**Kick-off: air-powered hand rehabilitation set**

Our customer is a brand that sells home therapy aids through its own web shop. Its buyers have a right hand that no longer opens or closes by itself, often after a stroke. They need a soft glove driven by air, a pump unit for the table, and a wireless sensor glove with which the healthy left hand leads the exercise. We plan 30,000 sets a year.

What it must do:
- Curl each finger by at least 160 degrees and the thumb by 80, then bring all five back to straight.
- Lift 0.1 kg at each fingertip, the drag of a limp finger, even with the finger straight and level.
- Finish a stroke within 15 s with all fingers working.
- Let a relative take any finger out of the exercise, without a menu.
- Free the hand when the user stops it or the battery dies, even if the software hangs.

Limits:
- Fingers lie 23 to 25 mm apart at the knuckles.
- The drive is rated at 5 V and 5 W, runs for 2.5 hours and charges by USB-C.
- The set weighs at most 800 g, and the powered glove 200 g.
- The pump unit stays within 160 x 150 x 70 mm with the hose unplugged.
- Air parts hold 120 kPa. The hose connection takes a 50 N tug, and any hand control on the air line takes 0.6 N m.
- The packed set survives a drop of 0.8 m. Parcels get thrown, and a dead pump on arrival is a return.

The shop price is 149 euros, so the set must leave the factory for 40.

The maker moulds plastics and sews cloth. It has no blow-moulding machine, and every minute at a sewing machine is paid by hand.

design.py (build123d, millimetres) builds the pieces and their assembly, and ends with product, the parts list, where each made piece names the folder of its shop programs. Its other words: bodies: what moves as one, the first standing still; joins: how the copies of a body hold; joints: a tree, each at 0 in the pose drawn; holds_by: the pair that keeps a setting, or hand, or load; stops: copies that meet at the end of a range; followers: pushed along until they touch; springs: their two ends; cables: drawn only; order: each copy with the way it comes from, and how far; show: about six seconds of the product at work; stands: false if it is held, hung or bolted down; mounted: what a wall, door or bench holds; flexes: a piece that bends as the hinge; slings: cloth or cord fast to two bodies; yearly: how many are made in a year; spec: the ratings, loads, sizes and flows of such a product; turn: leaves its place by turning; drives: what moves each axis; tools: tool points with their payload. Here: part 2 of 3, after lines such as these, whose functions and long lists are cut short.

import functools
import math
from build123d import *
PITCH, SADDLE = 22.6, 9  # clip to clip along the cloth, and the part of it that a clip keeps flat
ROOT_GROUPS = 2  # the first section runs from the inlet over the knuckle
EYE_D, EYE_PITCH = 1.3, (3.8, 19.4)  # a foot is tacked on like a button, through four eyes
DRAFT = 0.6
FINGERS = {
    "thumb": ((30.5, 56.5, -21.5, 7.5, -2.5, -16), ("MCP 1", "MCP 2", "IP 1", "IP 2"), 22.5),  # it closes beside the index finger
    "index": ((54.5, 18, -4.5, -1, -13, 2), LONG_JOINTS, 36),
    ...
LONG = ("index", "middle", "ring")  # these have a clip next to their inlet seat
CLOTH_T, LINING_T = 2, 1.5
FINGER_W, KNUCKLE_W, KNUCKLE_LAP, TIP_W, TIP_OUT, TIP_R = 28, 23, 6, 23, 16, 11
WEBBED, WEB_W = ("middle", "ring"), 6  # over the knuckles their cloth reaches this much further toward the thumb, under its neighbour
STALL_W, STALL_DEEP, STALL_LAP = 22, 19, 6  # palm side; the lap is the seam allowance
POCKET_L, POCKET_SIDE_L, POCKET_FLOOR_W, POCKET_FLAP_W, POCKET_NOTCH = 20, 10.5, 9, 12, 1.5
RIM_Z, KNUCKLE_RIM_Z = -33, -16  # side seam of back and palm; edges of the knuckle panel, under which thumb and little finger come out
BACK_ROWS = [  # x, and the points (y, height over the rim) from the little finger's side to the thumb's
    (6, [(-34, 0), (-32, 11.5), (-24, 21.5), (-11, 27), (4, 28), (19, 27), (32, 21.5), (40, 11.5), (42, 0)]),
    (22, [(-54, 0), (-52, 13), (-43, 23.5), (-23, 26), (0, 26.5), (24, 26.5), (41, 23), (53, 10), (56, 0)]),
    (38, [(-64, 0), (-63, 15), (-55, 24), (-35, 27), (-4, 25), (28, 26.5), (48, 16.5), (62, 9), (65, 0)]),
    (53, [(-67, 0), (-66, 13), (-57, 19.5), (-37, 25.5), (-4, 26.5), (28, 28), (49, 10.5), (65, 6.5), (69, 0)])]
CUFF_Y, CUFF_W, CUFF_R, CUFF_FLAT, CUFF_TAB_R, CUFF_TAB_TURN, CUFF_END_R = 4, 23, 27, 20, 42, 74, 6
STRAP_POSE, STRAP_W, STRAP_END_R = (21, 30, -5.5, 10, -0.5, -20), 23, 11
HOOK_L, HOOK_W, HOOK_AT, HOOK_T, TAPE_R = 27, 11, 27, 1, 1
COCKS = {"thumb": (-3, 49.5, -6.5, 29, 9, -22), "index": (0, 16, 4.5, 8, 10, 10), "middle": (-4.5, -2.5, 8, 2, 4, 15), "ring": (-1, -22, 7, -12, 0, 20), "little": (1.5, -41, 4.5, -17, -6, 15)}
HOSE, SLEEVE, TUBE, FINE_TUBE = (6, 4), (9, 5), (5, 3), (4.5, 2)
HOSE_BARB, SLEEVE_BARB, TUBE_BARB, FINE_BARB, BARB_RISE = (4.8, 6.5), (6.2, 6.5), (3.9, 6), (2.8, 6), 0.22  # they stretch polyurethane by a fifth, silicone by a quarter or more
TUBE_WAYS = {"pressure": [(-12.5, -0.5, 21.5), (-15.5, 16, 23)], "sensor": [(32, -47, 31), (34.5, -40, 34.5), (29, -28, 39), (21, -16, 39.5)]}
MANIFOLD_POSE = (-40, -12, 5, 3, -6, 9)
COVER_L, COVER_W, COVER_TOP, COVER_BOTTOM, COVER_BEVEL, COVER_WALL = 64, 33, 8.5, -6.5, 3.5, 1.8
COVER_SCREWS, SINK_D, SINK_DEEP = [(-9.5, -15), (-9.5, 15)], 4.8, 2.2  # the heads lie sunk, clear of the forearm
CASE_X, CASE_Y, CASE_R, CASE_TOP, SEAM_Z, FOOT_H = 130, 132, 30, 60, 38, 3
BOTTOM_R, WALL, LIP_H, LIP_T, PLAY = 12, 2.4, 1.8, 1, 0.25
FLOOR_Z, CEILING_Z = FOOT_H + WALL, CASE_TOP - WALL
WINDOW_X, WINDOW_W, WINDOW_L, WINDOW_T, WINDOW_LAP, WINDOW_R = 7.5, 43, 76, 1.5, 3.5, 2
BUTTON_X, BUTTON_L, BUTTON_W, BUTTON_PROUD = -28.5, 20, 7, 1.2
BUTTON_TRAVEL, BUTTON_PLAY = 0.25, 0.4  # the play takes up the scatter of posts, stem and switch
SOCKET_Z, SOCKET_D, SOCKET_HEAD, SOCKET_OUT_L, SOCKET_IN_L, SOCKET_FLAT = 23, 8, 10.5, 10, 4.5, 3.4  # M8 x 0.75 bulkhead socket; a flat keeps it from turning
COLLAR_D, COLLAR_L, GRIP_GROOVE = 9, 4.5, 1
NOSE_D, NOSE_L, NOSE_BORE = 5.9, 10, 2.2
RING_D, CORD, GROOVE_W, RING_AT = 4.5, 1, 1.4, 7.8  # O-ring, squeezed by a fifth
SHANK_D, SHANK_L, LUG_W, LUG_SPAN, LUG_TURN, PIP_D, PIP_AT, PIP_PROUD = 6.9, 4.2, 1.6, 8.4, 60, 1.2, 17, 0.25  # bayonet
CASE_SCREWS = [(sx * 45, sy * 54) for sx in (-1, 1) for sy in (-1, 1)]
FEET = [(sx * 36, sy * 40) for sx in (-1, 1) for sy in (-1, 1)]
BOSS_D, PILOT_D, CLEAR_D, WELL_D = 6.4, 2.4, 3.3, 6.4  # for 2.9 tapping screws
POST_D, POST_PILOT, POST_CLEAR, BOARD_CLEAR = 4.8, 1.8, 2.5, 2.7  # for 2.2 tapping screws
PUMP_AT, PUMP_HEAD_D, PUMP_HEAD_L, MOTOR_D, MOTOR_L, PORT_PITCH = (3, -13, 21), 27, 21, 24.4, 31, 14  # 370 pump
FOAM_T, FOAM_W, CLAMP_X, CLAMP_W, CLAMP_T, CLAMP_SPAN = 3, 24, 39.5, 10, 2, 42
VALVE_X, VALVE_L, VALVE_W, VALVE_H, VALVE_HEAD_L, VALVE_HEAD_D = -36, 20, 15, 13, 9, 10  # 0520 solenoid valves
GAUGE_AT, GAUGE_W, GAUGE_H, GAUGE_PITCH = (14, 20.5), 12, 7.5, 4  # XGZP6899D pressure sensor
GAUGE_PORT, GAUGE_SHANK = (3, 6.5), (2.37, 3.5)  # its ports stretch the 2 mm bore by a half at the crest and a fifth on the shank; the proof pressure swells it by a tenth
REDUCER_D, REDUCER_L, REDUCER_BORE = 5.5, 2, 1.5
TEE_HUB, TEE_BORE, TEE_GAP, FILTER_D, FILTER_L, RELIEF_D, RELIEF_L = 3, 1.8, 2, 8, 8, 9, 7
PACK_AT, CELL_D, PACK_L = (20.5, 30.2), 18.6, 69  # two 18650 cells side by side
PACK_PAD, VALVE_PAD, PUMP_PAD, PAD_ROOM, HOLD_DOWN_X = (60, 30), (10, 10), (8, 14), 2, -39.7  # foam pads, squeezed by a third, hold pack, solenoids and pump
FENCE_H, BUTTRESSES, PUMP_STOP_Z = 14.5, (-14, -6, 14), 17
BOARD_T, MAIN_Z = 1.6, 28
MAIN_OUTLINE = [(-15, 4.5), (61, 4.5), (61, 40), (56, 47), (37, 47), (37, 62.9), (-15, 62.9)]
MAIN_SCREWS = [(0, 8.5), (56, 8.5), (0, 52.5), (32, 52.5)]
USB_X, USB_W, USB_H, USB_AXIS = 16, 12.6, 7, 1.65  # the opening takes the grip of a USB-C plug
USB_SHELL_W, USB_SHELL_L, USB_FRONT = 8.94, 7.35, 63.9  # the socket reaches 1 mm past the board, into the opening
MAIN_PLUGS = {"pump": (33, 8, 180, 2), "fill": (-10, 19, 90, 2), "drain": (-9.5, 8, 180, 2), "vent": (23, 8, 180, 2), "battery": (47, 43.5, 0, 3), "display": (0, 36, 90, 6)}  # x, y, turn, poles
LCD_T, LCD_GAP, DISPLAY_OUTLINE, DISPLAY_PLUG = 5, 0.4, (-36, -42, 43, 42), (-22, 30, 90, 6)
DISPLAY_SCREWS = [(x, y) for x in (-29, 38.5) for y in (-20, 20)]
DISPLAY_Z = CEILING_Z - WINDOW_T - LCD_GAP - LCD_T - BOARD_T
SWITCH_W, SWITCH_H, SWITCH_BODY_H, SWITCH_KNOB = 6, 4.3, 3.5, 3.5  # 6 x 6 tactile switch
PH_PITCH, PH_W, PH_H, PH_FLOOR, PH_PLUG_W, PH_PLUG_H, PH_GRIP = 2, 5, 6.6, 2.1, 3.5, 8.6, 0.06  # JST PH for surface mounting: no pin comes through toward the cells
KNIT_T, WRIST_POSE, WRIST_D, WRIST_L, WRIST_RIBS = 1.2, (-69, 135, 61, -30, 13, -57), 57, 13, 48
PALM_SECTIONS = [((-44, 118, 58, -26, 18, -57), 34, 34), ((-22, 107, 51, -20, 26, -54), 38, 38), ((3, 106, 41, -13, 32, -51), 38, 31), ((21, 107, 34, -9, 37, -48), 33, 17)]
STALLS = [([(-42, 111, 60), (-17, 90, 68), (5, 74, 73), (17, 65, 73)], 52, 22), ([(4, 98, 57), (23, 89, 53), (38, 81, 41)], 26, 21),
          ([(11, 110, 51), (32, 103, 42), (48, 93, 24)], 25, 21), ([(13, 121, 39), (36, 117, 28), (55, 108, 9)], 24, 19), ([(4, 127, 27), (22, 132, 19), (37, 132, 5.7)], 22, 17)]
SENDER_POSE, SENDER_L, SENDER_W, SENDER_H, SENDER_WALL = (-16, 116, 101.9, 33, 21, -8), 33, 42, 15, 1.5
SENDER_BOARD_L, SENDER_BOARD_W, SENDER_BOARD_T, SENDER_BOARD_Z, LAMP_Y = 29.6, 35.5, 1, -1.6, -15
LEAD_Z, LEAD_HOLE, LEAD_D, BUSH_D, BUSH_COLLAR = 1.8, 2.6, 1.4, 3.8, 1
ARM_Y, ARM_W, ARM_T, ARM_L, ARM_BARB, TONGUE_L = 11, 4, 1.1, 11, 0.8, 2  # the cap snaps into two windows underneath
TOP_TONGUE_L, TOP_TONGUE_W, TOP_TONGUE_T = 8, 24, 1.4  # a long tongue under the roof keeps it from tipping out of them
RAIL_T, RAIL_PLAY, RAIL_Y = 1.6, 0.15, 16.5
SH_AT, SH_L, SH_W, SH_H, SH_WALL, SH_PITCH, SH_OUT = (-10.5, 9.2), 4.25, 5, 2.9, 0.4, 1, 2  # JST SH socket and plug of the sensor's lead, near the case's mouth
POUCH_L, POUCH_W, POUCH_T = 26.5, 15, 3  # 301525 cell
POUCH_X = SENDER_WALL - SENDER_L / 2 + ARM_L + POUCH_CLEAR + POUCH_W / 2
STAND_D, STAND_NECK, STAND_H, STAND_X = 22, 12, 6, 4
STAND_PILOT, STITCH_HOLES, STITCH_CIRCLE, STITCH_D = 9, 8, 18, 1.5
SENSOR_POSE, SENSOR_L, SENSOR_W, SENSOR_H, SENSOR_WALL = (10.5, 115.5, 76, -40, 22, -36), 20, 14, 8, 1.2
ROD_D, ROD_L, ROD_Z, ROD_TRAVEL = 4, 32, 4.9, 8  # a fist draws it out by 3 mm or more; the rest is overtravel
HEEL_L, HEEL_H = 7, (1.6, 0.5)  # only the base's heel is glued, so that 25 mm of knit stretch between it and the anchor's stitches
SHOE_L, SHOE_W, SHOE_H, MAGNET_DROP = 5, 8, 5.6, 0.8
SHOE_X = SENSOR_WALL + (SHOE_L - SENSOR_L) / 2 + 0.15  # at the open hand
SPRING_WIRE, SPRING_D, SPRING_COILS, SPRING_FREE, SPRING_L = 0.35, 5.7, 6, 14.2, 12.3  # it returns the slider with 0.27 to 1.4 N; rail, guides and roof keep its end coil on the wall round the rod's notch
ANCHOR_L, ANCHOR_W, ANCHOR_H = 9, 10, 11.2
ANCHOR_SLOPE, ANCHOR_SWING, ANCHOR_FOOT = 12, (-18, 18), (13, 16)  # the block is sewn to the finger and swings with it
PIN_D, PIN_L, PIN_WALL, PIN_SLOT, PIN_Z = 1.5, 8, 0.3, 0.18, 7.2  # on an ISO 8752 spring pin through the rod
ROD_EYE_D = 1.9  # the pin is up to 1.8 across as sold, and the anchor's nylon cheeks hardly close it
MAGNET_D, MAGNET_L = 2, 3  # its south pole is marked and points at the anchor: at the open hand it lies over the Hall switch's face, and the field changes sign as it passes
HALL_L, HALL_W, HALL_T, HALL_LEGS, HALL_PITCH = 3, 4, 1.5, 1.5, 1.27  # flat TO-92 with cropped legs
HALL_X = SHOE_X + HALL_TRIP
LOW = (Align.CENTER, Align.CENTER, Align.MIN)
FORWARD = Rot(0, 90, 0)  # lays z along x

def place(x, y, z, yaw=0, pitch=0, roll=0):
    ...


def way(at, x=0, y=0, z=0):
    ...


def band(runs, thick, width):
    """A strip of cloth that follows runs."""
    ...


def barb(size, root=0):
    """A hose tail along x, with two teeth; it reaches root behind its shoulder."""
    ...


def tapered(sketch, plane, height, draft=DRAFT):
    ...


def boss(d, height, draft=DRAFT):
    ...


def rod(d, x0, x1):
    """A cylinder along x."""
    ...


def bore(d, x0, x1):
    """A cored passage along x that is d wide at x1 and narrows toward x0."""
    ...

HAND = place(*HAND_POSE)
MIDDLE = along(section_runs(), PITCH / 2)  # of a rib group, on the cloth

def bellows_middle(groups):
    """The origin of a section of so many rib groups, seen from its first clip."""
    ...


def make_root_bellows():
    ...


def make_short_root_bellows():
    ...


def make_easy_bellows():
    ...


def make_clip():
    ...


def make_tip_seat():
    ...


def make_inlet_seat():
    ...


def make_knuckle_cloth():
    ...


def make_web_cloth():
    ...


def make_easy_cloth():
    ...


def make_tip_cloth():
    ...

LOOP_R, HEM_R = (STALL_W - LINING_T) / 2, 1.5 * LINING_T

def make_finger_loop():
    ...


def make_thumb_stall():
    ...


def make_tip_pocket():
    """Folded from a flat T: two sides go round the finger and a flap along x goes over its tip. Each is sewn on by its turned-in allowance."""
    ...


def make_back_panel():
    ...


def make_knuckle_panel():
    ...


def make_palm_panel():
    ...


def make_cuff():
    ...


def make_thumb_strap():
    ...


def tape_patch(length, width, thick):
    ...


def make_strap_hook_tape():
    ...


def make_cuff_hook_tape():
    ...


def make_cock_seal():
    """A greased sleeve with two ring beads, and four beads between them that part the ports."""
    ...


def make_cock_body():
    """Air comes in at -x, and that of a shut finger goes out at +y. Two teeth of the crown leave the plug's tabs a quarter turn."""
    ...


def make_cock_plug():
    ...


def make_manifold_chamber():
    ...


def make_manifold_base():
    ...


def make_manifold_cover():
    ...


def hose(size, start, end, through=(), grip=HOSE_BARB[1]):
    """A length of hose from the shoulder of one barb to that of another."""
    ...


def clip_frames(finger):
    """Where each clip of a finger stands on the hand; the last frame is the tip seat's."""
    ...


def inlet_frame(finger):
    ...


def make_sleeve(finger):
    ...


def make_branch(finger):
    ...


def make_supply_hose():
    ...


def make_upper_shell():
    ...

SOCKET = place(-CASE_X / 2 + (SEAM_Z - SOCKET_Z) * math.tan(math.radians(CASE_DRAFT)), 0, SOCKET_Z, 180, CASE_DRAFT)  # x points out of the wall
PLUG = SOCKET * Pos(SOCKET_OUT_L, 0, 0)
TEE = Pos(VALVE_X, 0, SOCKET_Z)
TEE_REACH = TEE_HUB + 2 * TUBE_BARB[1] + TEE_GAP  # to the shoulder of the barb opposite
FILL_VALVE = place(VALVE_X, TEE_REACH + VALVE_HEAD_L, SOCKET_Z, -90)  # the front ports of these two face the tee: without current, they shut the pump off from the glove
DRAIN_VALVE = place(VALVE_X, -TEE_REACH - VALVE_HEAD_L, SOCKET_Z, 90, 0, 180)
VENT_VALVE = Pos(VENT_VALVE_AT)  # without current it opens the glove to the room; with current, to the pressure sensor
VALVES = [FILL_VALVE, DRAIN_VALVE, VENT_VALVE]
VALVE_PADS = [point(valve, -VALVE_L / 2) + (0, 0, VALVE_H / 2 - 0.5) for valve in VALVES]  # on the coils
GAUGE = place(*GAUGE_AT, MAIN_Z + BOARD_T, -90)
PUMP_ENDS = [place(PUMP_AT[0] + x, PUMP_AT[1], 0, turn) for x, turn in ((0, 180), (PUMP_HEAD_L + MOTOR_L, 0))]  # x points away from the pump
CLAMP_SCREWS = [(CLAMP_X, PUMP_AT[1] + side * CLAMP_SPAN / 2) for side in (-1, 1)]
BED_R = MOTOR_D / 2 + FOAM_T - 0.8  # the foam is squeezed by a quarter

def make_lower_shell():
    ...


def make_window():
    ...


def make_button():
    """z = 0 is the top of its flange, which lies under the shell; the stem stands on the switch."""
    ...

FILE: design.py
# ---- Pump unit: air


def make_pump_head():
    """Crank case, cup plate and cover of a rolling-diaphragm pump; the ports point to -x."""
    with BuildPart() as head:
        add(rod(PUMP_HEAD_D, 0, PUMP_HEAD_L))
        for x in (4, 8):
            add(rod(PUMP_HEAD_D + 1, x, x + 0.6) - rod(PUMP_HEAD_D - 1, x, x + 0.6), mode=Mode.SUBTRACT)
        with Locations(*[place(0, side * PORT_PITCH / 2, 0, 180) for side in (-1, 1)]):
            add(barb(TUBE_BARB, root=0.5))
            add(rod(NOSE_BORE, -3, TUBE_BARB[1]), mode=Mode.SUBTRACT)
    return head.part


def make_pump_motor():
    end = PUMP_HEAD_L + MOTOR_L
    with BuildPart() as motor:
        add(rod(MOTOR_D, PUMP_HEAD_L, end))
        fillet(motor.edges().group_by(Axis.X)[-1], 1)
        add(rod(6.4, end, end + 1.5))
        with Locations(*[(end + 1.5, side * 9, 0) for side in (-1, 1)]):
            Box(3, 0.5, 2)  # solder tags
    return motor.part


FOAM_RUNS = [(2 * math.pi * (MOTOR_D + FOAM_T) / 2 * 350 / 360, 350)]


def make_pump_foam():
    return band(FOAM_RUNS, FOAM_T, FOAM_W)


def make_pump_clamp():
    """An arch over the motor, with an ear on each boss; x is across the motor."""
    with BuildPart() as clamp:
        with BuildSketch(Plane.XZ):
            Circle(BED_R + CLAMP_T)
            Rectangle(CLAMP_SPAN + 7, 2 * CLAMP_T)
            Circle(BED_R, mode=Mode.SUBTRACT)
            split(bisect_by=Plane.XZ, keep=Keep.BOTTOM)
        extrude(amount=CLAMP_W / 2, both=True)
        with BuildSketch():
            RectangleRounded(CLAMP_SPAN + 7, CLAMP_W, 2)
        extrude(amount=2 * BED_R, taper=DRAFT, mode=Mode.INTERSECT)
        with Locations(*[(side * CLAMP_SPAN / 2, 0, CLAMP_T) for side in (-1, 1)]):
            Hole(CLEAR_D / 2, CLAMP_T)
    return clamp.part


VALVE_PORTS = {"front": Pos(VALVE_HEAD_L, 0, 0), "rear": place(-VALVE_L, 0, 0, 180), "common": place(VALVE_HEAD_L / 2, VALVE_HEAD_D / 2, 0, 90)}
REDUCER = VENT_VALVE * VALVE_PORTS["front"] * Pos(TEE_REACH - TEE_HUB, 0, 0)


def make_solenoid_valve():
    """Drawn unpowered: the common port at the side is open to the rear port; with current, to the front port."""
    with BuildPart() as valve:
        with Locations((-VALVE_L / 2, 0, 0)):
            Box(VALVE_L, VALVE_W, VALVE_H)
            with Locations((0, 0, VALVE_H / 2), (0, 0, -VALVE_H / 2)):
                Box(VALVE_L - 3, VALVE_W - 3, 1, mode=Mode.SUBTRACT)  # the coil lies in a steel frame
        add(rod(VALVE_HEAD_D, 0, VALVE_HEAD_L))
        with Locations(*VALVE_PORTS.values()):
            add(barb(TUBE_BARB, root=1))
        add(rod(NOSE_BORE, -VALVE_L - TUBE_BARB[1], VALVE_HEAD_L / 2 + 1.5), mode=Mode.SUBTRACT)
        for port, depth in (("common", VALVE_HEAD_D / 2), ("front", 1.5)):
            with Locations(VALVE_PORTS[port]):
                add(rod(NOSE_BORE, -depth, TUBE_BARB[1]), mode=Mode.SUBTRACT)
    return valve.part


TEE_PORTS = {name: Rot(0, tilt, turn) * Pos(TEE_HUB, 0, 0) for name, tilt, turn in (("fill", 0, 90), ("drain", 0, 270), ("relief", -90, 0), ("socket", 0, 180), ("vent", 0, 0))}


def make_air_tee():
    """Joins the three solenoids and the relief valve to the socket."""
    with BuildPart() as tee:
        add(boss(2 * TEE_HUB, TEE_HUB))
        mirror(about=Plane.XY)
        with Locations(*TEE_PORTS.values()):
            add(barb(TUBE_BARB, root=1))
        for name, port in TEE_PORTS.items():
            add(port * (bore(NOSE_BORE, -TEE_HUB - 1.2, TUBE_BARB[1]) if name == "relief" else bore(TEE_BORE, -TEE_HUB, TUBE_BARB[1])), mode=Mode.SUBTRACT)
    return tee.part


def make_relief_valve():
    with BuildPart() as valve:
        add(rod(RELIEF_D, -RELIEF_L, 0))
        chamfer(valve.edges().group_by(Axis.X)[0], 1)
        add(barb(TUBE_BARB, root=0.5))
        add(rod(NOSE_BORE, -2, TUBE_BARB[1]), mode=Mode.SUBTRACT)
        add(rod(NOSE_BORE, -RELIEF_L, 2 - RELIEF_L), mode=Mode.SUBTRACT)
    return valve.part


GAUGE_PORTS = [Pos(GAUGE_W / 2, side * GAUGE_PITCH / 2, GAUGE_H / 2) for side in (-1, 1)]


def gauge_port():
    """A shank with one tooth, along x."""
    (crest, length), (shank, step) = GAUGE_PORT, GAUGE_SHANK
    with BuildPart() as port:
        with BuildSketch():
            Polygon((0, 0), (length, 0), (length, shank / 2), (step, crest / 2), (step, shank / 2), (0.3, shank / 2), (0, shank / 2 + 0.2), align=None)
        revolve(axis=Axis.X)
    return port.part


def make_pressure_sensor():
    """Its second port is open to the room."""
    with BuildPart() as sensor:
        Box(GAUGE_W, GAUGE_W, GAUGE_H, align=LOW)
        with GridLocations(2.54, GAUGE_W + 3, 4, 2):
            Box(0.8, 3, 0.3, align=LOW)
        with Locations(*GAUGE_PORTS):
            add(gauge_port())
            add(rod(1, -2, GAUGE_PORT[1]), mode=Mode.SUBTRACT)
    return sensor.part


def make_hose_reducer():
    """The collar starts at x = 0; the fine tail points along x."""
    with BuildPart() as reducer:
        add(rod(REDUCER_D, 0, REDUCER_L))
        add(Rot(0, 0, 180) * barb(TUBE_BARB, root=0.5))
        add(Pos(REDUCER_L, 0, 0) * barb(FINE_BARB, root=0.5))
        add(rod(REDUCER_BORE, -TUBE_BARB[1], REDUCER_L + FINE_BARB[1]), mode=Mode.SUBTRACT)
    return reducer.part


def make_intake_filter():
    with BuildPart() as plug:
        add(rod(FILTER_D, 0, FILTER_L))
        add(rod(TUBE[1], 0, TUBE_BARB[1]), mode=Mode.SUBTRACT)
    return plug.part


def make_air_socket():
    """Bulkhead socket with two bayonet slots. Each lug turns in a groove, clicks over a pip and stops at the groove's end; the wall's outside is x = 0."""
    groove, wide, r = Pos(SOCKET_OUT_L - 1.5 * LUG_W - 0.025, 0, 0), LUG_W + 0.15, LUG_SPAN / 2 + 0.2
    with BuildPart() as socket:
        add(rod(SOCKET_HEAD, 0, SOCKET_OUT_L))
        chamfer(socket.edges().group_by(Axis.X)[-1], 0.5)
        add(split(rod(SOCKET_D, -WALL - SOCKET_IN_L, 0), Plane.XY.offset(SOCKET_FLAT), Keep.BOTTOM, Mode.PRIVATE))
        with Locations(place(-WALL - SOCKET_IN_L, 0, 0, 180)):
            add(barb(TUBE_BARB, root=0.5))
        add(rod(NOSE_D + 0.2, SOCKET_OUT_L - NOSE_L - 0.3, SOCKET_OUT_L), mode=Mode.SUBTRACT)
        add(rod(SHANK_D + 0.2, SOCKET_OUT_L - SHANK_L - 0.3, SOCKET_OUT_L), mode=Mode.SUBTRACT)
        chamfer([e for e in socket.edges().filter_by(GeomType.CIRCLE) if abs(e.radius - NOSE_D / 2 - 0.1) < 0.01 and e.arc_center.X > 1], 0.45)  # lead-in for the O-ring
        add(rod(NOSE_BORE, -SOCKET_HEAD - TUBE_BARB[1], 0), mode=Mode.SUBTRACT)
        for turn in (0, 180):
            with BuildSketch(Plane(groove * Rot(turn, 0, 0))):
                Rectangle(wide, r, align=(Align.CENTER, Align.MIN))
            revolve(axis=Axis.X, revolution_arc=LUG_TURN, mode=Mode.SUBTRACT)
        with Locations(groove):
            Box(wide, 2 * r, LUG_W + 0.1, mode=Mode.SUBTRACT)
        with Locations(*[groove * Rot(turn + PIP_AT, 0, 0) * Pos(0, r - PIP_PROUD + PIP_D / 2, 0) for turn in (0, 180)]):
            add(rod(PIP_D, -LUG_W, LUG_W))
        with Locations(groove * Pos(-wide / 2, 0, 0) * Rot(LUG_TURN, 0, 0)):  # the slots run down to the groove's floor
            Box(SOCKET_OUT_L, LUG_SPAN + 0.3, LUG_W + 0.5, align=(Align.MIN, Align.CENTER, Align.CENTER), mode=Mode.SUBTRACT)
    return socket.part


def make_socket_nut():
    with BuildPart() as nut:
        with BuildSketch(Plane.YZ):
            RegularPolygon(5.5, 6, major_radius=False)
            Circle(SOCKET_D / 2, mode=Mode.SUBTRACT)
        extrude(amount=2.5)
    return nut.part


def make_hose_plug():
    """The collar's face is x = 0, the nose lies in the socket."""
    with BuildPart() as plug:
        add(rod(COLLAR_D, 0, COLLAR_L))
        fillet(plug.edges().group_by(Axis.X)[-1], 0.8)
        with Locations(Pos(COLLAR_L / 2, 0, 0) * FORWARD):
            Torus(COLLAR_D / 2, GRIP_GROOVE / 2, mode=Mode.SUBTRACT)
        add(rod(SHANK_D, -SHANK_L, 0))
        add(rod(NOSE_D, -NOSE_L, 0))
        chamfer(plug.edges().group_by(Axis.X)[0], 0.3)
        add(rod(SHANK_D, -RING_AT - GROOVE_W / 2, GROOVE_W / 2 - RING_AT) - rod(RING_D, -NOSE_L, 0), mode=Mode.SUBTRACT)
        with Locations((-1.5 * LUG_W, 0, 0)):
            Box(LUG_W, LUG_SPAN, LUG_W)
        with Locations((COLLAR_L, 0, 0)):
            add(barb(HOSE_BARB, root=0.5))
        add(bore(NOSE_BORE + 0.4, -NOSE_L, COLLAR_L + HOSE_BARB[1]), mode=Mode.SUBTRACT)
    return plug.part


def make_plug_ring():
    with BuildPart() as ring:
        Torus((RING_D + CORD) / 2, CORD / 2)
    return ring.part


def make_inner_tube(name):
    pump = {"fill": Pos(PUMP_AT) * place(0, PORT_PITCH / 2, 0, 180), "drain": Pos(PUMP_AT) * place(0, -PORT_PITCH / 2, 0, 180)}
    ends = {"pressure": (pump["fill"], FILL_VALVE * VALVE_PORTS["common"]), "suction": (pump["drain"], DRAIN_VALVE * VALVE_PORTS["common"]),
            "vent": (TEE * TEE_PORTS["vent"], VENT_VALVE * VALVE_PORTS["common"]),
            "socket": (SOCKET * place(-WALL - SOCKET_IN_L, 0, 0, 180), TEE * TEE_PORTS["socket"]), "link": (Location(), place(TEE_REACH - TEE_HUB, 0, 0, 180))}
    return hose(TUBE, *ends[name], TUBE_WAYS.get(name, ()), TUBE_BARB[1] - (name == "socket"))


def make_sensor_tube():
    return hose(FINE_TUBE, REDUCER * Pos(REDUCER_L, 0, 0), GAUGE * GAUGE_PORTS[0], TUBE_WAYS["sensor"], GAUGE_PORT[1])


# ---- Pump unit: electrics


def make_battery_pack():
    with BuildPart() as pack:
        with BuildSketch(Plane.YZ):
            SlotOverall(2 * CELL_D, CELL_D)
        extrude(amount=PACK_L / 2, both=True)
        fillet(pack.edges().filter_by(Plane.YZ), 1.5)
    return pack.part


def make_battery_pad():
    return tape_patch(*PACK_PAD, FOAM_T)


def make_valve_pad():
    return tape_patch(*VALVE_PAD, FOAM_T)


def make_pump_pad():
    return tape_patch(*PUMP_PAD, FOAM_T)


def board(outline, thick, holes=(), d=CLEAR_D):
    with BuildPart() as plate:
        with BuildSketch():
            Polygon(*outline, align=None)
            if holes:
                with Locations(*holes):
                    Circle(d / 2, mode=Mode.SUBTRACT)
        extrude(amount=thick)
    return plate.part


def rectangle(x0, y0, x1, y1):
    return [(x0, y0), (x1, y0), (x1, y1), (x0, y1)]


def make_main_board():
    return board(MAIN_OUTLINE, BOARD_T, MAIN_SCREWS)


def make_usb_socket():
    """Open toward +y, with its mouth at y = 0; a tongue carries the contacts."""
    with BuildPart() as socket:
        with BuildSketch(Plane.XZ):
            SlotOverall(USB_SHELL_W, 2 * USB_AXIS)
        extrude(amount=USB_SHELL_L)
        with BuildSketch(Plane.XZ):
            SlotOverall(USB_SHELL_W - 0.6, 2 * USB_AXIS - 0.6)
        extrude(amount=USB_SHELL_L - 1, mode=Mode.SUBTRACT)
        with Locations((0, -0.7, 0)):
            Box(6.7, USB_SHELL_L - 1.2, 0.7, align=(Align.CENTER, Align.MAX, Align.CENTER))
    return socket.part


def make_display_board():
    return board(rectangle(*DISPLAY_OUTLINE), BOARD_T, DISPLAY_SCREWS, BOARD_CLEAR)


def make_display():
    """Segment glass with its touch film, on a backlight frame."""
    with BuildPart() as glass:
        Box(WINDOW_W + 4, WINDOW_L + 4, LCD_T, align=LOW)
    return glass.part


def make_switch_body():
    with BuildPart() as body:
        Box(SWITCH_W, SWITCH_W, SWITCH_BODY_H, align=LOW)
        with GridLocations(SWITCH_W + 1.5, 4.5, 2, 2):
            Box(1.6, 0.7, 0.3, align=LOW)
        with Locations((0, 0, SWITCH_BODY_H)):
            Hole(SWITCH_KNOB / 2 + 0.1, 0.8 + BUTTON_TRAVEL)
    return body.part


def make_switch_knob():
    with BuildPart() as knob:
        with Locations((0, 0, SWITCH_BODY_H - 0.8)):
            Cylinder(SWITCH_KNOB / 2, SWITCH_H - SWITCH_BODY_H + 0.8, align=LOW)
    return knob.part


def make_header(poles):
    with BuildPart() as header:
        Box(poles * PH_PITCH + 3.95, PH_W, PH_H, align=LOW)
        with Locations((0, 0, PH_FLOOR)):
            Box(poles * PH_PITCH + 0.9, PH_PLUG_W, PH_H, align=LOW, mode=Mode.SUBTRACT)
            with Locations((0, PH_W / 2, 0)):
                Box(1.2, PH_W, PH_H, align=LOW, mode=Mode.SUBTRACT)  # keyway
    return header.part


def make_lead_plug(poles):
    with BuildPart() as plug:
        with Locations((0, 0, PH_FLOOR)):
            Box(poles * PH_PITCH + 0.9 + PH_GRIP, PH_PLUG_W, PH_PLUG_H - PH_FLOOR, align=LOW)
            with Locations((0, 0.5, 0)):
                Box(1, PH_PLUG_W, PH_H - PH_FLOOR, align=LOW)  # key
        with Locations((0, 0, PH_PLUG_H - 0.5)):
            Box(poles * PH_PITCH + 1.8, PH_PLUG_W + 0.5, 1)
    return plug.part


def make_screw(d, length, head_d, head_h):
    """Pan-head tapping screw with a cross recess."""
    with BuildPart() as screw:
        with BuildSketch(Plane.XZ):
            Polygon((0, -length), (0.1 * d, -length), (d / 2, 0.8 * d - length), (d / 2, 0), (head_d / 2, 0), (head_d / 2, 0.55 * head_h), (head_d / 3, head_h), (0, head_h), align=None)
        revolve(axis=Axis.Z)
        with Locations(Pos(0, 0, head_h), Pos(0, 0, head_h) * Rot(0, 0, 90)):
            Box(head_d / 2, head_d / 9, head_h, mode=Mode.SUBTRACT)
    return screw.part


def make_foot():
    with BuildPart() as foot:
        with Locations((0, 0, -FOOT_H)):
            Cone(4.2, 5, FOOT_H, align=LOW)
    return foot.part


# ---- Sensor glove

WRIST, SENDER, SENSOR = place(*WRIST_POSE), place(*SENDER_POSE), place(*SENSOR_POSE)


def knit_skins(less=0, past=0):
    """The hand and its five stalls as lofts; with less, the room in them."""
    ring = lambda at, a, b: Wire([Edge.make_ellipse(a - less, b - less, Plane(at.position, x_dir=way(at, y=1), z_dir=way(at, x=1)))])
    rows = [(WRIST * Pos(WRIST_L - past, 0, 0), WRIST_D / 2, WRIST_D / 2 - 0.1), *[(place(*pose), a, b) for pose, a, b in PALM_SECTIONS]]
    rows[-1] = (rows[-1][0] * Pos(-less, 0, 0), *rows[-1][1:])
    skins = [Solid.make_loft([ring(*row) for row in rows])]
    for spots, root, hem in STALLS:
        line = Edge.make_spline([Vector(*p) for p in spots])
        skins.append(Solid.make_loft([Wire.make_circle((root + (hem - root) * t) / 2 - less, Plane(line @ t + (line % t) * past * (2 * t - 1), x_dir=(line % t).cross(Vector(0, 0, 1)), z_dir=line % t)) for t in (0, 0.33, 0.67, 1)]))
    return skins


def make_knit_glove():
    with BuildPart() as glove:
        for skin in knit_skins():
            add(skin)
        for room in knit_skins(KNIT_T, past=0.5):
            add(room, mode=Mode.SUBTRACT)
    return glove.part


def make_knit_cuff():
    with BuildPart() as cuff:
        with BuildSketch(Plane.YZ):
            Circle(WRIST_D / 2)
            with PolarLocations(WRIST_D / 2 - 0.5, WRIST_RIBS):
                Circle(1.3)
            Circle(WRIST_D / 2 - 2, mode=Mode.SUBTRACT)
        extrude(amount=WRIST_L)
    return cuff.part


def sender_section(less=0):
    with BuildSketch() as section:
        SlotOverall(SENDER_W - 2 * less, SENDER_H - 2 * less)
    return section.sketch


SENDER_MOUTH = Plane.YZ.offset(SENDER_WALL - SENDER_L / 2)


def make_transmitter_case():
    """A cup, open toward the wrist; the board slides in between rails in its flanks, which run up to the cap's tongue."""
    deep = SENDER_L - 2 * SENDER_WALL
    with BuildPart() as case:
        add(tapered(sender_section(), SENDER_MOUTH, SENDER_L - SENDER_WALL))
        fillet(case.edges().group_by(Axis.X)[-1], 1.5)
        add(tapered(sender_section(SENDER_WALL), SENDER_MOUTH, deep), mode=Mode.SUBTRACT)
        with BuildSketch(mode=Mode.PRIVATE) as rails:
            with Locations((0, SENDER_BOARD_Z + SENDER_BOARD_T / 2)):
                with GridLocations(RAIL_Y + SENDER_W / 2, SENDER_BOARD_T + RAIL_PLAY + RAIL_T, 2, 2):
                    Rectangle(SENDER_W / 2 - RAIL_Y, RAIL_T)
        add(tapered(rails.sketch, Plane((deep / 2, 0, 0), x_dir=(0, -1, 0), z_dir=(-1, 0, 0)), deep - TONGUE_L - PLAY) & tapered(sender_section(SENDER_WALL / 2), SENDER_MOUTH, deep))
        with Locations((0, 0, LEAD_Z)):
            add(rod(LEAD_HOLE, deep / 2 - 1, SENDER_L), mode=Mode.SUBTRACT)  # for the sensor's lead
        with BuildSketch(Plane.XY.offset(-SENDER_H / 2)):
            with Locations((STAND_X, 0)):
                Circle(STAND_PILOT / 2 + 0.1)
            with Locations(*[(SENDER_MOUTH.origin.X + ARM_L - 0.9, side * ARM_Y) for side in (-1, 1)]):
                Rectangle(2.6, ARM_W + 0.8)
        extrude(amount=SENDER_WALL + 1, mode=Mode.SUBTRACT)
    return case.part


def make_transmitter_cap():
    floor, tip = SENDER_WALL - SENDER_H / 2 + 0.15, SENDER_MOUTH.origin.X + ARM_L
    with BuildPart() as cap:
        extrude(Plane.YZ.offset(-SENDER_L / 2) * sender_section(), SENDER_WALL)
        chamfer(cap.edges().group_by(Axis.X)[0], 0.5)
        extrude(SENDER_MOUTH * (sender_section(SENDER_WALL + 0.15) - sender_section(SENDER_WALL + 0.15 + ARM_T)), TONGUE_L)
        chamfer(cap.faces().sort_by(Axis.X)[-1].outer_wire().edges(), 0.4)  # lead-in
        add(tapered(Pos(0, -floor - TOP_TONGUE_T / 2) * Face.make_rect(TOP_TONGUE_W, TOP_TONGUE_T), SENDER_MOUTH, TOP_TONGUE_L))
        chamfer(cap.edges().group_by(Axis.X)[-1].sort_by(Axis.Z)[-1], 0.4)
        for side in (-1, 1):
            with BuildSketch(Plane.XZ.offset(side * ARM_Y)):
                root = tip - ARM_L
                Polygon((root, floor), (tip - 2, floor), (tip - 2, floor - ARM_BARB), (tip - 1.5, floor - ARM_BARB), (tip, floor + 0.1), (tip, floor + ARM_T - 0.1), (root, floor + ARM_T), align=None)
            extrude(amount=ARM_W / 2, both=True)
        with BuildSketch(Plane.YZ.offset(-SENDER_L / 2)):
            with Locations((0, SENDER_BOARD_Z + SENDER_BOARD_T + USB_AXIS)):
                RectangleRounded(9.8, 4.2, 0.6)  # USB-C, with more room than the board has play in its rails
            with Locations((LAMP_Y, 0.6)):
                Circle(1)
        extrude(amount=SENDER_WALL, mode=Mode.SUBTRACT)
        with BuildSketch(Plane.YZ.offset(-SENDER_L / 2)):
            with Locations((0, SENDER_BOARD_Z + SENDER_BOARD_T + USB_AXIS)):
                SlotOverall(USB_W, USB_H)  # lets the plug's grip come up to the socket
        extrude(amount=0.4, mode=Mode.SUBTRACT)
    return cap.part


def make_lead_bush():
    """Grommet and strain relief, glued on the lead; the case's outside is x = 0."""
    r, collar = LEAD_HOLE / 2, BUSH_D / 2
    with BuildPart() as bush:
        with BuildSketch():
            Polygon((-SENDER_WALL - BUSH_COLLAR, 0), (2, 0), (2, r), (0.4, collar - 0.2), (0, collar - 0.2), (0, r), (-SENDER_WALL, r), (-SENDER_WALL, collar), (-SENDER_WALL - BUSH_COLLAR, collar), align=None)
        revolve(axis=Axis.X)
        add(rod(LEAD_D, -SENDER_H, SENDER_H), mode=Mode.SUBTRACT)
    return bush.part


def make_transmitter_stand():
    """A sew-on flange with a hollow neck, and a pilot that goes into the case; z = 0 is the case's underside."""
    neck, pilot = STAND_NECK / 2, STAND_PILOT / 2
    with BuildPart() as stand:
        with BuildSketch(Plane.XZ):
            Polygon((0, 0), (0, SENDER_WALL), (pilot - 0.3, SENDER_WALL), (pilot, SENDER_WALL - 0.3), (pilot, 0), (neck, 0), (neck + 0.3, 2.6 - STAND_H), (STAND_D / 2, 1.2 - STAND_H), (STAND_D / 2, -STAND_H),
                    (neck - 1.3, -STAND_H), (neck - 1.6, -SENDER_WALL), (pilot - 1.5, 0), align=None)
        revolve(axis=Axis.Z)
        with PolarLocations(STITCH_CIRCLE / 2, STITCH_HOLES):
            Hole(STITCH_D / 2)
    return stand.part


def make_transmitter_board():
    return board(rectangle(-SENDER_BOARD_L / 2, -SENDER_BOARD_W / 2, SENDER_BOARD_L / 2, SENDER_BOARD_W / 2), SENDER_BOARD_T)


def make_pouch_cell():
    with BuildPart() as cell:
        Box(POUCH_L, POUCH_W, POUCH_T, align=LOW)
        fillet(cell.edges().filter_by(Axis.X), 0.9)
    return cell.part


def make_sensor_socket():
    """Open toward +x; the cavity's offset keys the plug."""
    with BuildPart() as socket:
        Box(SH_L, SH_W, SH_H, align=LOW)
        with Locations((SH_L / 4, 0, 2 * SH_WALL)):
            Box(SH_L, SH_W - 2 * SH_WALL, SH_H - 3 * SH_WALL, align=LOW, mode=Mode.SUBTRACT)
    return socket.part


def make_sensor_plug():
    with BuildPart() as plug:
        with Locations((SH_L / 8, 0, 2 * SH_WALL)):
            Box(0.75 * SH_L, SH_W - 2 * SH_WALL + PH_GRIP, SH_H - 3 * SH_WALL, align=LOW)
        with Locations(((SH_L + SH_OUT) / 2, 0, SH_WALL)):
            Box(SH_OUT, SH_W, SH_H - SH_WALL, align=LOW)
    return plug.part


def sensor_plan(less=0):
    with BuildSketch() as plan:
        RectangleRounded(SENSOR_L - 2 * less, SENSOR_W - 2 * less, 2 - less)
    return plan.sketch

def make_sensor_hood():
    with BuildPart() as hood:
        add(tapered(sensor_plan(), Plane.XY, SENSOR_H + SENSOR_WALL, 1))
        fillet(hood.edges().group_by(Axis.Z)[-1], 1.5)
        add(tapered(sensor_plan(SENSOR_WALL), Plane.XY, SENSOR_H, 1), mode=Mode.SUBTRACT)
        for side, z, d in ((1, ROD_Z, ROD_D + 0.5), (-1, HALL_T / 2 + 0.15, LEAD_D + 0.2)):  # notches for the rod and the lead
            with BuildSketch(Plane.YZ.offset(side * (SENSOR_L / 2 - 1))):
                with Locations((0, z)):
                    Circle(d / 2)
                    Rectangle(d, z, align=(Align.CENTER, Align.MAX))
            extrude(amount=1.5, both=True, mode=Mode.SUBTRACT)
    return hood.part


def make_sensor_base():
    """z = 0 is the top of its plate; the slider's shoe runs on the rail, between two guides that stop it at the fist and also locate the hood. Ahead of the heel the knit slides under it."""
    front, rear, flank = SENSOR_L / 2 - SENSOR_WALL - 0.15, SHOE_X, SENSOR_W / 2 - SENSOR_WALL - 0.15
    rail_from, rail_h, heel = HALL_X + HALL_L / 2 + 0.1, ROD_Z - SHOE_H / 2 - 0.2, -SENSOR_L / 2 - 1
    with BuildPart() as base:
        extrude(sensor_plan(-1), -SENSOR_WALL - HEEL_H[0])
        with BuildSketch(Plane.XZ):
            Polygon((heel, 0), (heel, -SENSOR_WALL - HEEL_H[0]), (heel + HEEL_L, -SENSOR_WALL - HEEL_H[1]), (heel + HEEL_L, -SENSOR_WALL), (-heel, -SENSOR_WALL), (-heel, 0), align=None)
        extrude(amount=SENSOR_W, both=True, mode=Mode.INTERSECT)
        with Locations((SENSOR_L / 2 - SENSOR_WALL / 2, 0, 0)):
            Box(SENSOR_WALL, ROD_D + 0.2, ROD_Z - ROD_D / 2 - PLAY, align=LOW)  # closes the hood's notch
        with Locations((rail_from, 0, 0)):
            Box(front - rail_from - 0.5, SENSOR_WALL, rail_h, align=(Align.MIN, Align.CENTER, Align.MIN))
        with BuildSketch(mode=Mode.PRIVATE) as guide:
            stop, side, neck = SHOE_X + SHOE_L / 2 + ROD_TRAVEL, SHOE_W / 2 + PLAY, SPRING_D / 2 + PLAY
            Polygon((rear, side), (stop, side), (stop, neck), (front, neck), (front, flank), (rear, flank), align=None)
            fillet(guide.vertices().group_by(Axis.X)[-1], 0.7)
        add(tapered(guide.sketch, Plane.XY, ROD_Z, 1))
        with Locations((HALL_X, (HALL_W + SENSOR_WALL) / 2 + 0.1, 0)):
            Box(HALL_L, SENSOR_WALL, rail_h, align=LOW)  # two cheeks locate the Hall switch and carry the shoe over it
        mirror(about=Plane.XZ)
    return base.part


def make_sensor_slider():
    """Shoe with the magnet's pocket, and a rod with an eye; the shoe's middle is the origin."""
    with BuildPart() as slider:
        Box(SHOE_L, SHOE_W, SHOE_H)
        add(rod(ROD_D, 0, ROD_L + ROD_D / 2 + 0.3))
        fillet(slider.edges().group_by(Axis.X)[-1], ROD_D / 2 - 0.5)
        with Locations(place(ROD_L, 0, 0, roll=90)):
            Cylinder(ROD_EYE_D / 2, ROD_D + 1, mode=Mode.SUBTRACT)
        with BuildSketch(Plane.YZ):
            with Locations((0, -MAGNET_DROP)):
                Circle(MAGNET_D / 2 + 0.05)
            Polygon((-MAGNET_D / 2 - 0.05, -MAGNET_DROP), (MAGNET_D / 2 + 0.05, -MAGNET_DROP), (MAGNET_D / 2 + 0.15, SHOE_H / 2), (-MAGNET_D / 2 - 0.15, SHOE_H / 2), align=None)
        extrude(amount=MAGNET_L / 2 + 0.1, both=True, mode=Mode.SUBTRACT)
    return slider.part


def make_slider_spring():
    with BuildPart() as spring:
        with BuildSketch():
            Circle(SPRING_D / 2)
            Circle(SPRING_D / 2 - SPRING_WIRE, mode=Mode.SUBTRACT)
        extrude(amount=SPRING_L)
    return spring.part


def anchor_room():
    """The hollow in which the rod's end swings, open below and behind."""
    long = ANCHOR_L - SENSOR_WALL
    return tapered(Pos((long - ANCHOR_L) / 2, 0) * Face.make_rect(long, ROD_D + 0.7), Plane.XY, PIN_Z + ROD_D / 2 + 0.5)


def make_sensor_anchor():
    """A block on a sew-on foot; z = 0 is its sole."""
    with BuildPart() as anchor:
        with BuildSketch(mode=Mode.PRIVATE) as plan:
            RectangleRounded(ANCHOR_L, ANCHOR_W, 1.5)
        add(tapered(plan.sketch, Plane.XY, ANCHOR_H))
        fillet(anchor.edges().group_by(Axis.Z)[-1], 1)
        with BuildSketch():
            RectangleRounded(*ANCHOR_FOOT, 2)
            with GridLocations(ANCHOR_L - 3, (ANCHOR_W + ANCHOR_FOOT[1]) / 2, 2, 2):
                Circle(EYE_D / 2, mode=Mode.SUBTRACT)
        extrude(amount=SENSOR_WALL)
        add(anchor_room(), mode=Mode.SUBTRACT)
        with Locations(place(0, 0, PIN_Z, roll=90)):
            Cylinder(PIN_D / 2, ANCHOR_W + 1, mode=Mode.SUBTRACT)
    return anchor.part


def make_anchor_pin():
    with BuildPart() as pin:
        Cylinder(PIN_D / 2, PIN_L)
        chamfer(pin.edges().filter_by(GeomType.CIRCLE), PIN_WALL / 2)
        Cylinder(PIN_D / 2 - PIN_WALL, PIN_L, mode=Mode.SUBTRACT)
        with Locations((PIN_D / 2, 0, 0)):
            Box(PIN_D, PIN_SLOT, PIN_L, mode=Mode.SUBTRACT)
    return pin.part


def make_magnet():
    with BuildPart() as magnet:
        Cylinder(MAGNET_D / 2, MAGNET_L, align=LOW)
    return magnet.part


def make_hall_switch():
    """It lies on its back, with the legs toward -x: supply at +y, ground in the middle, output at -y."""
    with BuildPart() as switch:
        Box(HALL_L, HALL_W, HALL_T, align=LOW)
        chamfer(switch.edges().filter_by(Axis.X).group_by(Axis.Z)[-1], 0.6)
        with Locations(*[(-(HALL_L + HALL_LEGS) / 2, n * HALL_PITCH, HALL_T / 2) for n in (-1, 0, 1)]):
            Box(HALL_LEGS, 0.4, 0.4)
    return switch.part


# ---- Where the copies stand. A key (finger, k) is clip k, the section of bellows that ends in it, or the length of cloth under it

FRAME = {(f, k): HAND * at for f in FINGERS for k, at in enumerate(clip_frames(f))}
LAST = {f: len(FINGERS[f][1]) + 1 for f in FINGERS}
START = {(f, k): FRAME[f, k - 1] for f, k in FRAME if k}
CLIPS = [(f, k) for f, k in FRAME if k < LAST[f] and (k or f in LONG)]
TIPS = list(LAST.items())
LOOPS = [(f, k) for f, k in CLIPS if f != "thumb" and k > 2]  # under every clip beyond the web of the fingers
THUMB_STALLS = [("thumb", k) for k in range(2, LAST["thumb"])]
MOVING = [(f, k) for f, k in START if k > 1]
ROOTS, SHORT_ROOTS = ([(f, ROOT_GROUPS) for f in FINGERS if (f in LONG) == long] for long in (True, False))
SECTIONS = [(f, k) for f, k in START if k > ROOT_GROUPS]
WEBS, KNUCKLES = ([(f, 2) for f in FINGERS if (f in WEBBED) == webbed] for webbed in (True, False))
BETWEEN = [key for key in MOVING if key not in KNUCKLES + WEBS + TIPS]

UNDER = place(0, LOOP_R - HEM_R - STALL_LAP, -(CLOTH_T + LINING_T) / 2, 90)
POCKET = place((POCKET_SIDE_L - SADDLE) / 2, 0, (LINING_T - CLOTH_T) / 2 - STALL_DEEP, roll=180)
SEAM = HAND * Pos(0, 0, RIM_Z)
CUFF = HAND * place(BACK_ROWS[0][0] - CUFF_W / 2, CUFF_Y - CUFF_FLAT / 2, RIM_Z - CUFF_R, 90, 0, 180)
STRAP, MANIFOLD = HAND * place(*STRAP_POSE), HAND * place(*MANIFOLD_POSE)
COCK = {f: HAND * place(*COCKS[f]) for f in FINGERS}
INLET = {f: HAND * inlet_frame(f) for f in FINGERS}
DOWN = Rot(180, 0, 0)
LINKS = [*(TEE * TEE_PORTS[name] for name in ("fill", "drain", "relief")), VENT_VALVE * VALVE_PORTS["front"]]
MAIN_HEADER = {name: place(x, y, MAIN_Z + BOARD_T, turn) for name, (x, y, turn, _) in MAIN_PLUGS.items()}
DISPLAY_HEADER = place(*DISPLAY_PLUG[:2], DISPLAY_Z, DISPLAY_PLUG[2], 0, 180)
HEADERS = {2: [MAIN_HEADER[name] for name in ("pump", "fill", "drain", "vent")], 3: [MAIN_HEADER["battery"]], 6: [MAIN_HEADER["display"], DISPLAY_HEADER]}
SWITCH = Pos(BUTTON_X, 0, DISPLAY_Z + BOARD_T)
PACK = Pos(*PACK_AT, FLOOR_Z + PAD_ROOM + CELL_D / 2)
SENDER_BOARD = SENDER * Pos(0, 0, SENDER_BOARD_Z)
POUCH = SENDER_BOARD * place(POUCH_X, 0, -POUCH_T, 90)
LEAD_EXIT = SENDER * Pos(SENDER_L / 2, 0, LEAD_Z)
SENSOR_SOCKET = SENDER_BOARD * Pos(*SH_AT, SENDER_BOARD_T)
SLIDER = SENSOR * Pos(SHOE_X, 0, ROD_Z)
ANCHOR = SLIDER * place(ROD_L, 0, 0, pitch=ANCHOR_SLOPE) * Pos(0, 0, -PIN_Z)
HALL = SENSOR * Pos(HALL_X, 0, 0)

if __name__ == "__main__":
    clip, inlet_seat, tip_seat = make_clip(), make_inlet_seat(), make_tip_seat()
    loop, thumb_stall, pocket = make_finger_loop(), make_thumb_stall(), make_tip_pocket()
    root_bellows, short_root_bellows, easy_bellows = make_root_bellows(), make_short_root_bellows(), make_easy_bellows()
    knuckle_cloth, web_cloth, easy_cloth, tip_cloth = make_knuckle_cloth(), make_web_cloth(), make_easy_cloth(), make_tip_cloth()
    cock_body, cock_plug, cock_seal = make_cock_body(), make_cock_plug(), make_cock_seal()
    solenoid, link_tube, foot = make_solenoid_valve(), make_inner_tube("link"), make_foot()
    battery_pad, valve_pad, pump_pad = make_battery_pad(), make_valve_pad(), make_pump_pad()
    screw, small_screw = make_screw(2.9, 9.5, 5.5, 2.4), make_screw(2.2, 6.5, 4.2, 1.8)
    header, lead_plug = ({poles: make(poles) for poles in HEADERS} for make in (make_header, make_lead_plug))
    assembly = Compound(children=[
        Location() * make_lower_shell(),  # Lower shell-1
        Location() * make_upper_shell(),  # Upper shell-1
        Pos(WINDOW_X, 0, CEILING_Z - WINDOW_T) * make_window(),  # Window-1
        Pos(BUTTON_X, 0, CEILING_Z - BUTTON_PLAY) * make_button(),  # Button-1
        *[Pos(x, y, FOOT_H) * foot for x, y in FEET],  # Foot
        *[Pos(x, y, SEAM_Z - WALL) * DOWN * screw for x, y in CASE_SCREWS],  # Screw
        *[Pos(x, y, MAIN_Z + BOARD_T) * screw for x, y in MAIN_SCREWS],  # Screw
        *[Pos(x, y, PUMP_AT[2] + CLAMP_T) * screw for x, y in CLAMP_SCREWS],  # Screw
        *[Pos(x, y, DISPLAY_Z) * DOWN * small_screw for x, y in DISPLAY_SCREWS],  # Small screw
        Pos(PUMP_AT) * make_pump_head(),  # Pump head-1
        Pos(PUMP_AT) * make_pump_motor(),  # Pump motor-1
        place(CLAMP_X, *PUMP_AT[1:], 90) * Pos(0, 0, (MOTOR_D + FOAM_T) / 2) * make_pump_foam(),  # Pump foam-1
        place(CLAMP_X, *PUMP_AT[1:], 90) * make_pump_clamp(),  # Pump clamp-1
        *[end * Pos(0, 0, PUMP_STOP_Z - PUMP_PAD[0] / 2) * FORWARD * pump_pad for end in PUMP_ENDS],  # Pump pad
        *[at * solenoid for at in VALVES],  # Solenoid valve
        TEE * make_air_tee(),  # Air tee-1
        TEE * TEE_PORTS["relief"] * place(TEE_REACH - TEE_HUB, 0, 0, 180) * make_relief_valve(),  # Relief valve-1
        DRAIN_VALVE * VALVE_PORTS["rear"] * make_intake_filter(),  # Intake filter-1
        Location() * make_inner_tube("pressure"),  # Pressure tube-1
        Location() * make_inner_tube("suction"),  # Suction tube-1
        Location() * make_inner_tube("socket"),  # Socket tube-1
        Location() * make_inner_tube("vent"),  # Vent tube-1
        Location() * make_sensor_tube(),  # Sensor tube-1
        *[port * link_tube for port in LINKS],  # Link tube
        REDUCER * make_hose_reducer(),  # Hose reducer-1
        SOCKET * make_air_socket(),  # Air socket-1
        SOCKET * place(-WALL, 0, 0, 180) * make_socket_nut(),  # Socket nut-1
        PLUG * make_hose_plug(),  # Hose plug-1
        PLUG * Pos(-RING_AT, 0, 0) * FORWARD * make_plug_ring(),  # Plug ring-1
        *[Pos(*PACK_AT, z) * battery_pad for z in (FLOOR_Z, MAIN_Z - FOAM_T)],  # Battery pad
        *[Pos(at) * valve_pad for at in VALVE_PADS],  # Valve pad
        PACK * make_battery_pack(),  # Battery pack-1
        Pos(0, 0, MAIN_Z) * make_main_board(),  # Main board-1
        Pos(USB_X, USB_FRONT, MAIN_Z + BOARD_T + USB_AXIS) * make_usb_socket(),  # USB socket-1
        GAUGE * make_pressure_sensor(),  # Pressure sensor-1
        Pos(0, 0, DISPLAY_Z) * make_display_board(),  # Display board-1
        Pos(WINDOW_X, 0, DISPLAY_Z + BOARD_T) * make_display(),  # Display-1
        SWITCH * make_switch_body(),  # Switch body-1
        SWITCH * make_switch_knob(),  # Switch knob-1
        *[at * header[2] for at in HEADERS[2]],  # Header 2
        *[at * header[3] for at in HEADERS[3]],  # Header 3
        *[at * header[6] for at in HEADERS[6]],  # Header 6
        *[at * lead_plug[2] for at in HEADERS[2]],  # Lead plug 2
        *[at * lead_plug[3] for at in HEADERS[3]],  # Lead plug 3
        *[at * lead_plug[6] for at in HEADERS[6]],  # Lead plug 6
        Location() * make_supply_hose(),  # Supply hose-1
        SEAM * make_back_panel(),  # Back panel-1
        HAND * Pos(0, 0, KNUCKLE_RIM_Z) * make_knuckle_panel(),  # Knuckle panel-1
        SEAM * DOWN * make_palm_panel(),  # Palm panel-1
        CUFF * make_cuff(),  # Cuff-1
        CUFF * Pos(CUFF_FLAT / 2, 0, CLOTH_T / 2) * make_cuff_hook_tape(),  # Cuff hook tape-1
        STRAP * make_thumb_strap(),  # Thumb strap-1
        STRAP * Pos(HOOK_AT, 0, -CLOTH_T / 2 - HOOK_T) * make_strap_hook_tape(),  # Strap hook tape-1
        *[START[key] * Pos(-KNUCKLE_LAP, 0, 0) * knuckle_cloth for key in KNUCKLES],  # Knuckle cloth
        *[START[key] * Pos(-KNUCKLE_LAP, 0, 0) * web_cloth for key in WEBS],  # Web cloth
        *[START[key] * MIDDLE * easy_cloth for key in BETWEEN],  # Easy cloth
        *[START[key] * MIDDLE * tip_cloth for key in TIPS],  # Tip cloth
        *[FRAME[key] * UNDER * loop for key in LOOPS],  # Finger loop
        *[FRAME[key] * UNDER * thumb_stall for key in THUMB_STALLS],  # Thumb stall
        *[FRAME[key] * POCKET * pocket for key in TIPS],  # Tip pocket
        *[FRAME[key] * clip for key in CLIPS],  # Clip
        *[INLET[f] * inlet_seat for f in FINGERS],  # Inlet seat
        *[FRAME[key] * tip_seat for key in TIPS],  # Tip seat
        *[FRAME[f, 0] * bellows_middle(k) * root_bellows for f, k in ROOTS],  # Root bellows
        *[FRAME[f, 0] * bellows_middle(k) * short_root_bellows for f, k in SHORT_ROOTS],  # Short root bellows
        *[START[key] * MIDDLE * easy_bellows for key in SECTIONS],  # Easy bellows
        *[COCK[f] * cock_body for f in FINGERS],  # Cock body
        *[COCK[f] * cock_plug for f in FINGERS],  # Cock plug
        *[COCK[f] * cock_seal for f in FINGERS],  # Cock seal
        HAND * make_sleeve("thumb"),  # Thumb sleeve-1
        HAND * make_sleeve("index"),  # Index sleeve-1
        HAND * make_sleeve("middle"),  # Middle sleeve-1
        HAND * make_sleeve("ring"),  # Ring sleeve-1
        HAND * make_sleeve("little"),  # Little sleeve-1
        HAND * make_branch("thumb"),  # Thumb branch-1
        HAND * make_branch("index"),  # Index branch-1
        HAND * make_branch("middle"),  # Middle branch-1
        HAND * make_branch("ring"),  # Ring branch-1
        HAND * make_branch("little"),  # Little branch-1
        MANIFOLD * make_manifold_chamber(),  # Manifold chamber-1
        MANIFOLD * make_manifold_base(),  # Manifold base-1
        MANIFOLD * make_manifold_cover(),  # Manifold cover-1
        *[MANIFOLD * Pos(x, y, COVER_BOTTOM + SINK_DEEP) * DOWN * small_screw for x, y in COVER_SCREWS],  # Small screw
        Location() * make_knit_glove(),  # Knit glove-1
        WRIST * make_knit_cuff(),  # Knit cuff-1
        SENDER * make_transmitter_case(),  # Transmitter case-1
        SENDER * make_transmitter_cap(),  # Transmitter cap-1
        SENDER * Pos(STAND_X, 0, -SENDER_H / 2) * make_transmitter_stand(),  # Transmitter stand-1
        LEAD_EXIT * make_lead_bush(),  # Lead bush-1
        SENDER_BOARD * make_transmitter_board(),  # Transmitter board-1
        POUCH * make_pouch_cell(),  # Pouch cell-1
        SENSOR_SOCKET * make_sensor_socket(),  # Sensor socket-1
        SENSOR_SOCKET * make_sensor_plug(),  # Sensor plug-1
        SENSOR * make_sensor_base(),  # Sensor base-1
        SENSOR * make_sensor_hood(),  # Sensor hood-1
        SLIDER * make_sensor_slider(),  # Sensor slider-1
        SLIDER * Pos(SHOE_L / 2, 0, 0) * FORWARD * make_slider_spring(),  # Slider spring-1
        ANCHOR * make_sensor_anchor(),  # Sensor anchor-1
        ANCHOR * place(0, 0, PIN_Z, roll=90) * make_anchor_pin(),  # Anchor pin-1
        SLIDER * Pos(-MAGNET_L / 2, 0, -MAGNET_DROP) * FORWARD * make_magnet(),  # Magnet-1
        HALL * make_hall_switch(),  # Hall switch-1
    ])

# ---- The product

numbered = lambda piece, keys: {key: f"{piece}-{n}" for n, key in enumerate(keys, 1)}
xyz = lambda v: [round(c, 3) for c in v]
BELLOWS = {**numbered("Root bellows", ROOTS), **numbered("Short root bellows", SHORT_ROOTS), **numbered("Easy bellows", SECTIONS)}
CLOTH = {**numbered("Knuckle cloth", KNUCKLES), **numbered("Web cloth", WEBS), **numbered("Easy cloth", BETWEEN), **numbered("Tip cloth", TIPS)}
CLIP, TIP_SEAT, STALL = numbered("Clip", CLIPS), numbered("Tip seat", TIPS), {**numbered("Finger loop", LOOPS), **numbered("Thumb stall", THUMB_STALLS), **numbered("Tip pocket", TIPS)}
HOLDER = {**CLIP, **TIP_SEAT}
INLET_SEAT, COCK_BODY, COCK_PLUG, COCK_SEAL = (numbered(piece, FINGERS) for piece in ("Inlet seat", "Cock body", "Cock plug", "Cock seal"))
SLEEVE_OF, BRANCH_OF = ({f: f"{f.title()} {kind}-1" for f in FINGERS} for kind in ("sleeve", "branch"))
JOINT = {(f, k): f"{f} {name}" for f in FINGERS for k, name in enumerate(FINGERS[f][1], 2)}
CURL = {f: curl for f, (*_, curl) in FINGERS.items()}
CONNECTORS = {(poles, n): at for poles in HEADERS for n, at in enumerate(HEADERS[poles], 1)}
link = lambda f, k: f"{f} link {k - 1}" if k > 1 else "base"


def made(material, finish, **more):
    return {"material": material, "finish": finish, **more}


def bought(name, material, finish, **more):
    return {"bought": name, "material": material, "finish": finish, **more}


def put(copies, at=Location(), x=0, y=0, z=0, travel=40):
    """A step of the order: the copies come from the direction x, y, z of the frame at."""
    return {"put": [copies] if isinstance(copies, str) else copies, **({"from": xyz(way(at, x, y, z).normalized()), "travel": travel} if x or y or z else {})}


def group(name, steps, *args, **words):
    return [{"group": name, "steps": steps}, put("@" + name, *args, **words)]


def in_place(copy, how):
    return {"put": [copy], "in_place": how}


copies = lambda piece, first, last: [f"{piece}-{n}" for n in range(first, last + 1)]

BLUE, BLACK_CLOTH, BLACK, WHITE = "#2b30e8 fabric", "#151516 fabric", "#141416 plastic", "#ececee plastic"
PUMP = "micro diaphragm vacuum and air pump 370, 5 V 2.5 W, 2 l/min, +100 and -75 kPa"
SOCKET_NAME, KNIT, TACT = "bulkhead air socket M8x0.75, bayonet with stop and detent", "fingerless stretch-knit glove, left hand", "tactile switch 6 x 6 x 4.3, surface mount, 1.6 N"
PIECES = {
    "Lower shell": made("ABS", "#e4e2e4 plastic"),
    "Upper shell": made("ABS", "#202023 plastic"),
    "Window": made("acrylic", "#0b080e plastic"),  # smoked; the lit segments shine through
    "Button": made("ABS", WHITE),
    **{name: made("foam", "black foam") for name in ("Pump foam", "Pump pad", "Battery pad", "Valve pad")},  # self-adhesive on one side
    "Pump clamp": made("ABS", WHITE),
    "Air tee": made("PP", WHITE),
    "Hose plug": made("acetal (POM)", "#b9b7b0 plastic"),
    **{f"{name} board": made("FR4", "green") for name in ("Main", "Display", "Transmitter")},
    **{name: made("fabric", BLACK_CLOTH) for name in ("Back panel", "Knuckle panel", "Palm panel", "Cuff", "Cuff hook tape", "Strap hook tape")},
    **{name: made("fabric", BLUE) for name in ("Thumb strap", "Knuckle cloth", "Web cloth", "Easy cloth", "Short cloth", "Tip cloth", "Finger loop", "Thumb stall", "Tip pocket")},
    **{name: made("PA6", BLACK) for name in ("Clip", "Sensor slider", "Sensor anchor")},
    **{name: made("PVC", BLACK) for name in ("Inlet seat", "Tip seat")},  # rigid; solvent cement joins it to the bellows
    **{name: made("ABS", BLACK) for name in ("Manifold chamber", "Manifold base", "Manifold cover", "Transmitter case", "Transmitter cap", "Transmitter stand", "Sensor base", "Sensor hood")},
    **{f"{name} bellows": made("TPU", "#0f0f10 plastic", flexible=True) for name in ("Root", "Short root", "Easy")},
    "Lead bush": made("TPU", BLACK),
    "Slider spring": made("stainless steel 304", "stainless steel"),
    "Cock body": made("PP", "#d8d8da plastic"),
    "Cock plug": made("acetal (POM)", WHITE),
    "Cock seal": made("silicone", "#dfe3e4 rubber"),
    "Foot": {"bought": "FOOT 10x3"},
    "Screw": {"bought": "TAPPING 2.9x9.5"},
    "Small screw": {"bought": "TAPPING 2.2x6.5"},
    "Plug ring": {"bought": f"ORING {RING_D}x{CORD}"},
    "Anchor pin": bought(f"slotted spring pin ISO 8752 {PIN_D} x {PIN_L}, heavy duty, 1.58 kN", "spring steel", "oiled spring steel", grams=0.066, flexible=True),
    "Magnet": {"bought": f"MAGNET {MAGNET_D}x{MAGNET_L}"},
    "Pump head": bought(PUMP, "ABS", "#e9e4cf plastic", grams=14),
    "Pump motor": bought(PUMP, "steel", "zinc steel", grams=50),
    "Solenoid valve": bought("micro solenoid air valve 3/2, 0520, 5 V 1.1 W, -80 to +120 kPa", "steel", "#2f62b5 plastic", grams=16),
    "Relief valve": bought("micro air relief valve, 90 kPa", "ABS", WHITE, grams=1),
    "Pressure sensor": bought("pressure sensor XGZP6899D, -100 to +100 kPa, I2C, 3.3 V", "PA6", "black plastic", grams=1.5),
    "USB socket": bought("USB-C board socket, surface mount", "steel", "nickel", grams=0.5),
    "Intake filter": bought("push-on air intake filter, 3 mm", "foam", "grey foam", grams=0.2),
    "Air socket": bought(SOCKET_NAME, "brass", "nickel", grams=4, threads=[{"male": True, "d": SOCKET_D, "pitch": 0.75, "from": [0, 0, 0], "to": [-WALL - SOCKET_IN_L, 0, 0]}]),
    "Socket nut": bought("panel nut M8x0.75", "brass", "nickel", grams=1.2, threads=[{"male": False, "d": SOCKET_D, "pitch": 0.75, "from": [0, 0, 0], "to": [2.5, 0, 0]}]),
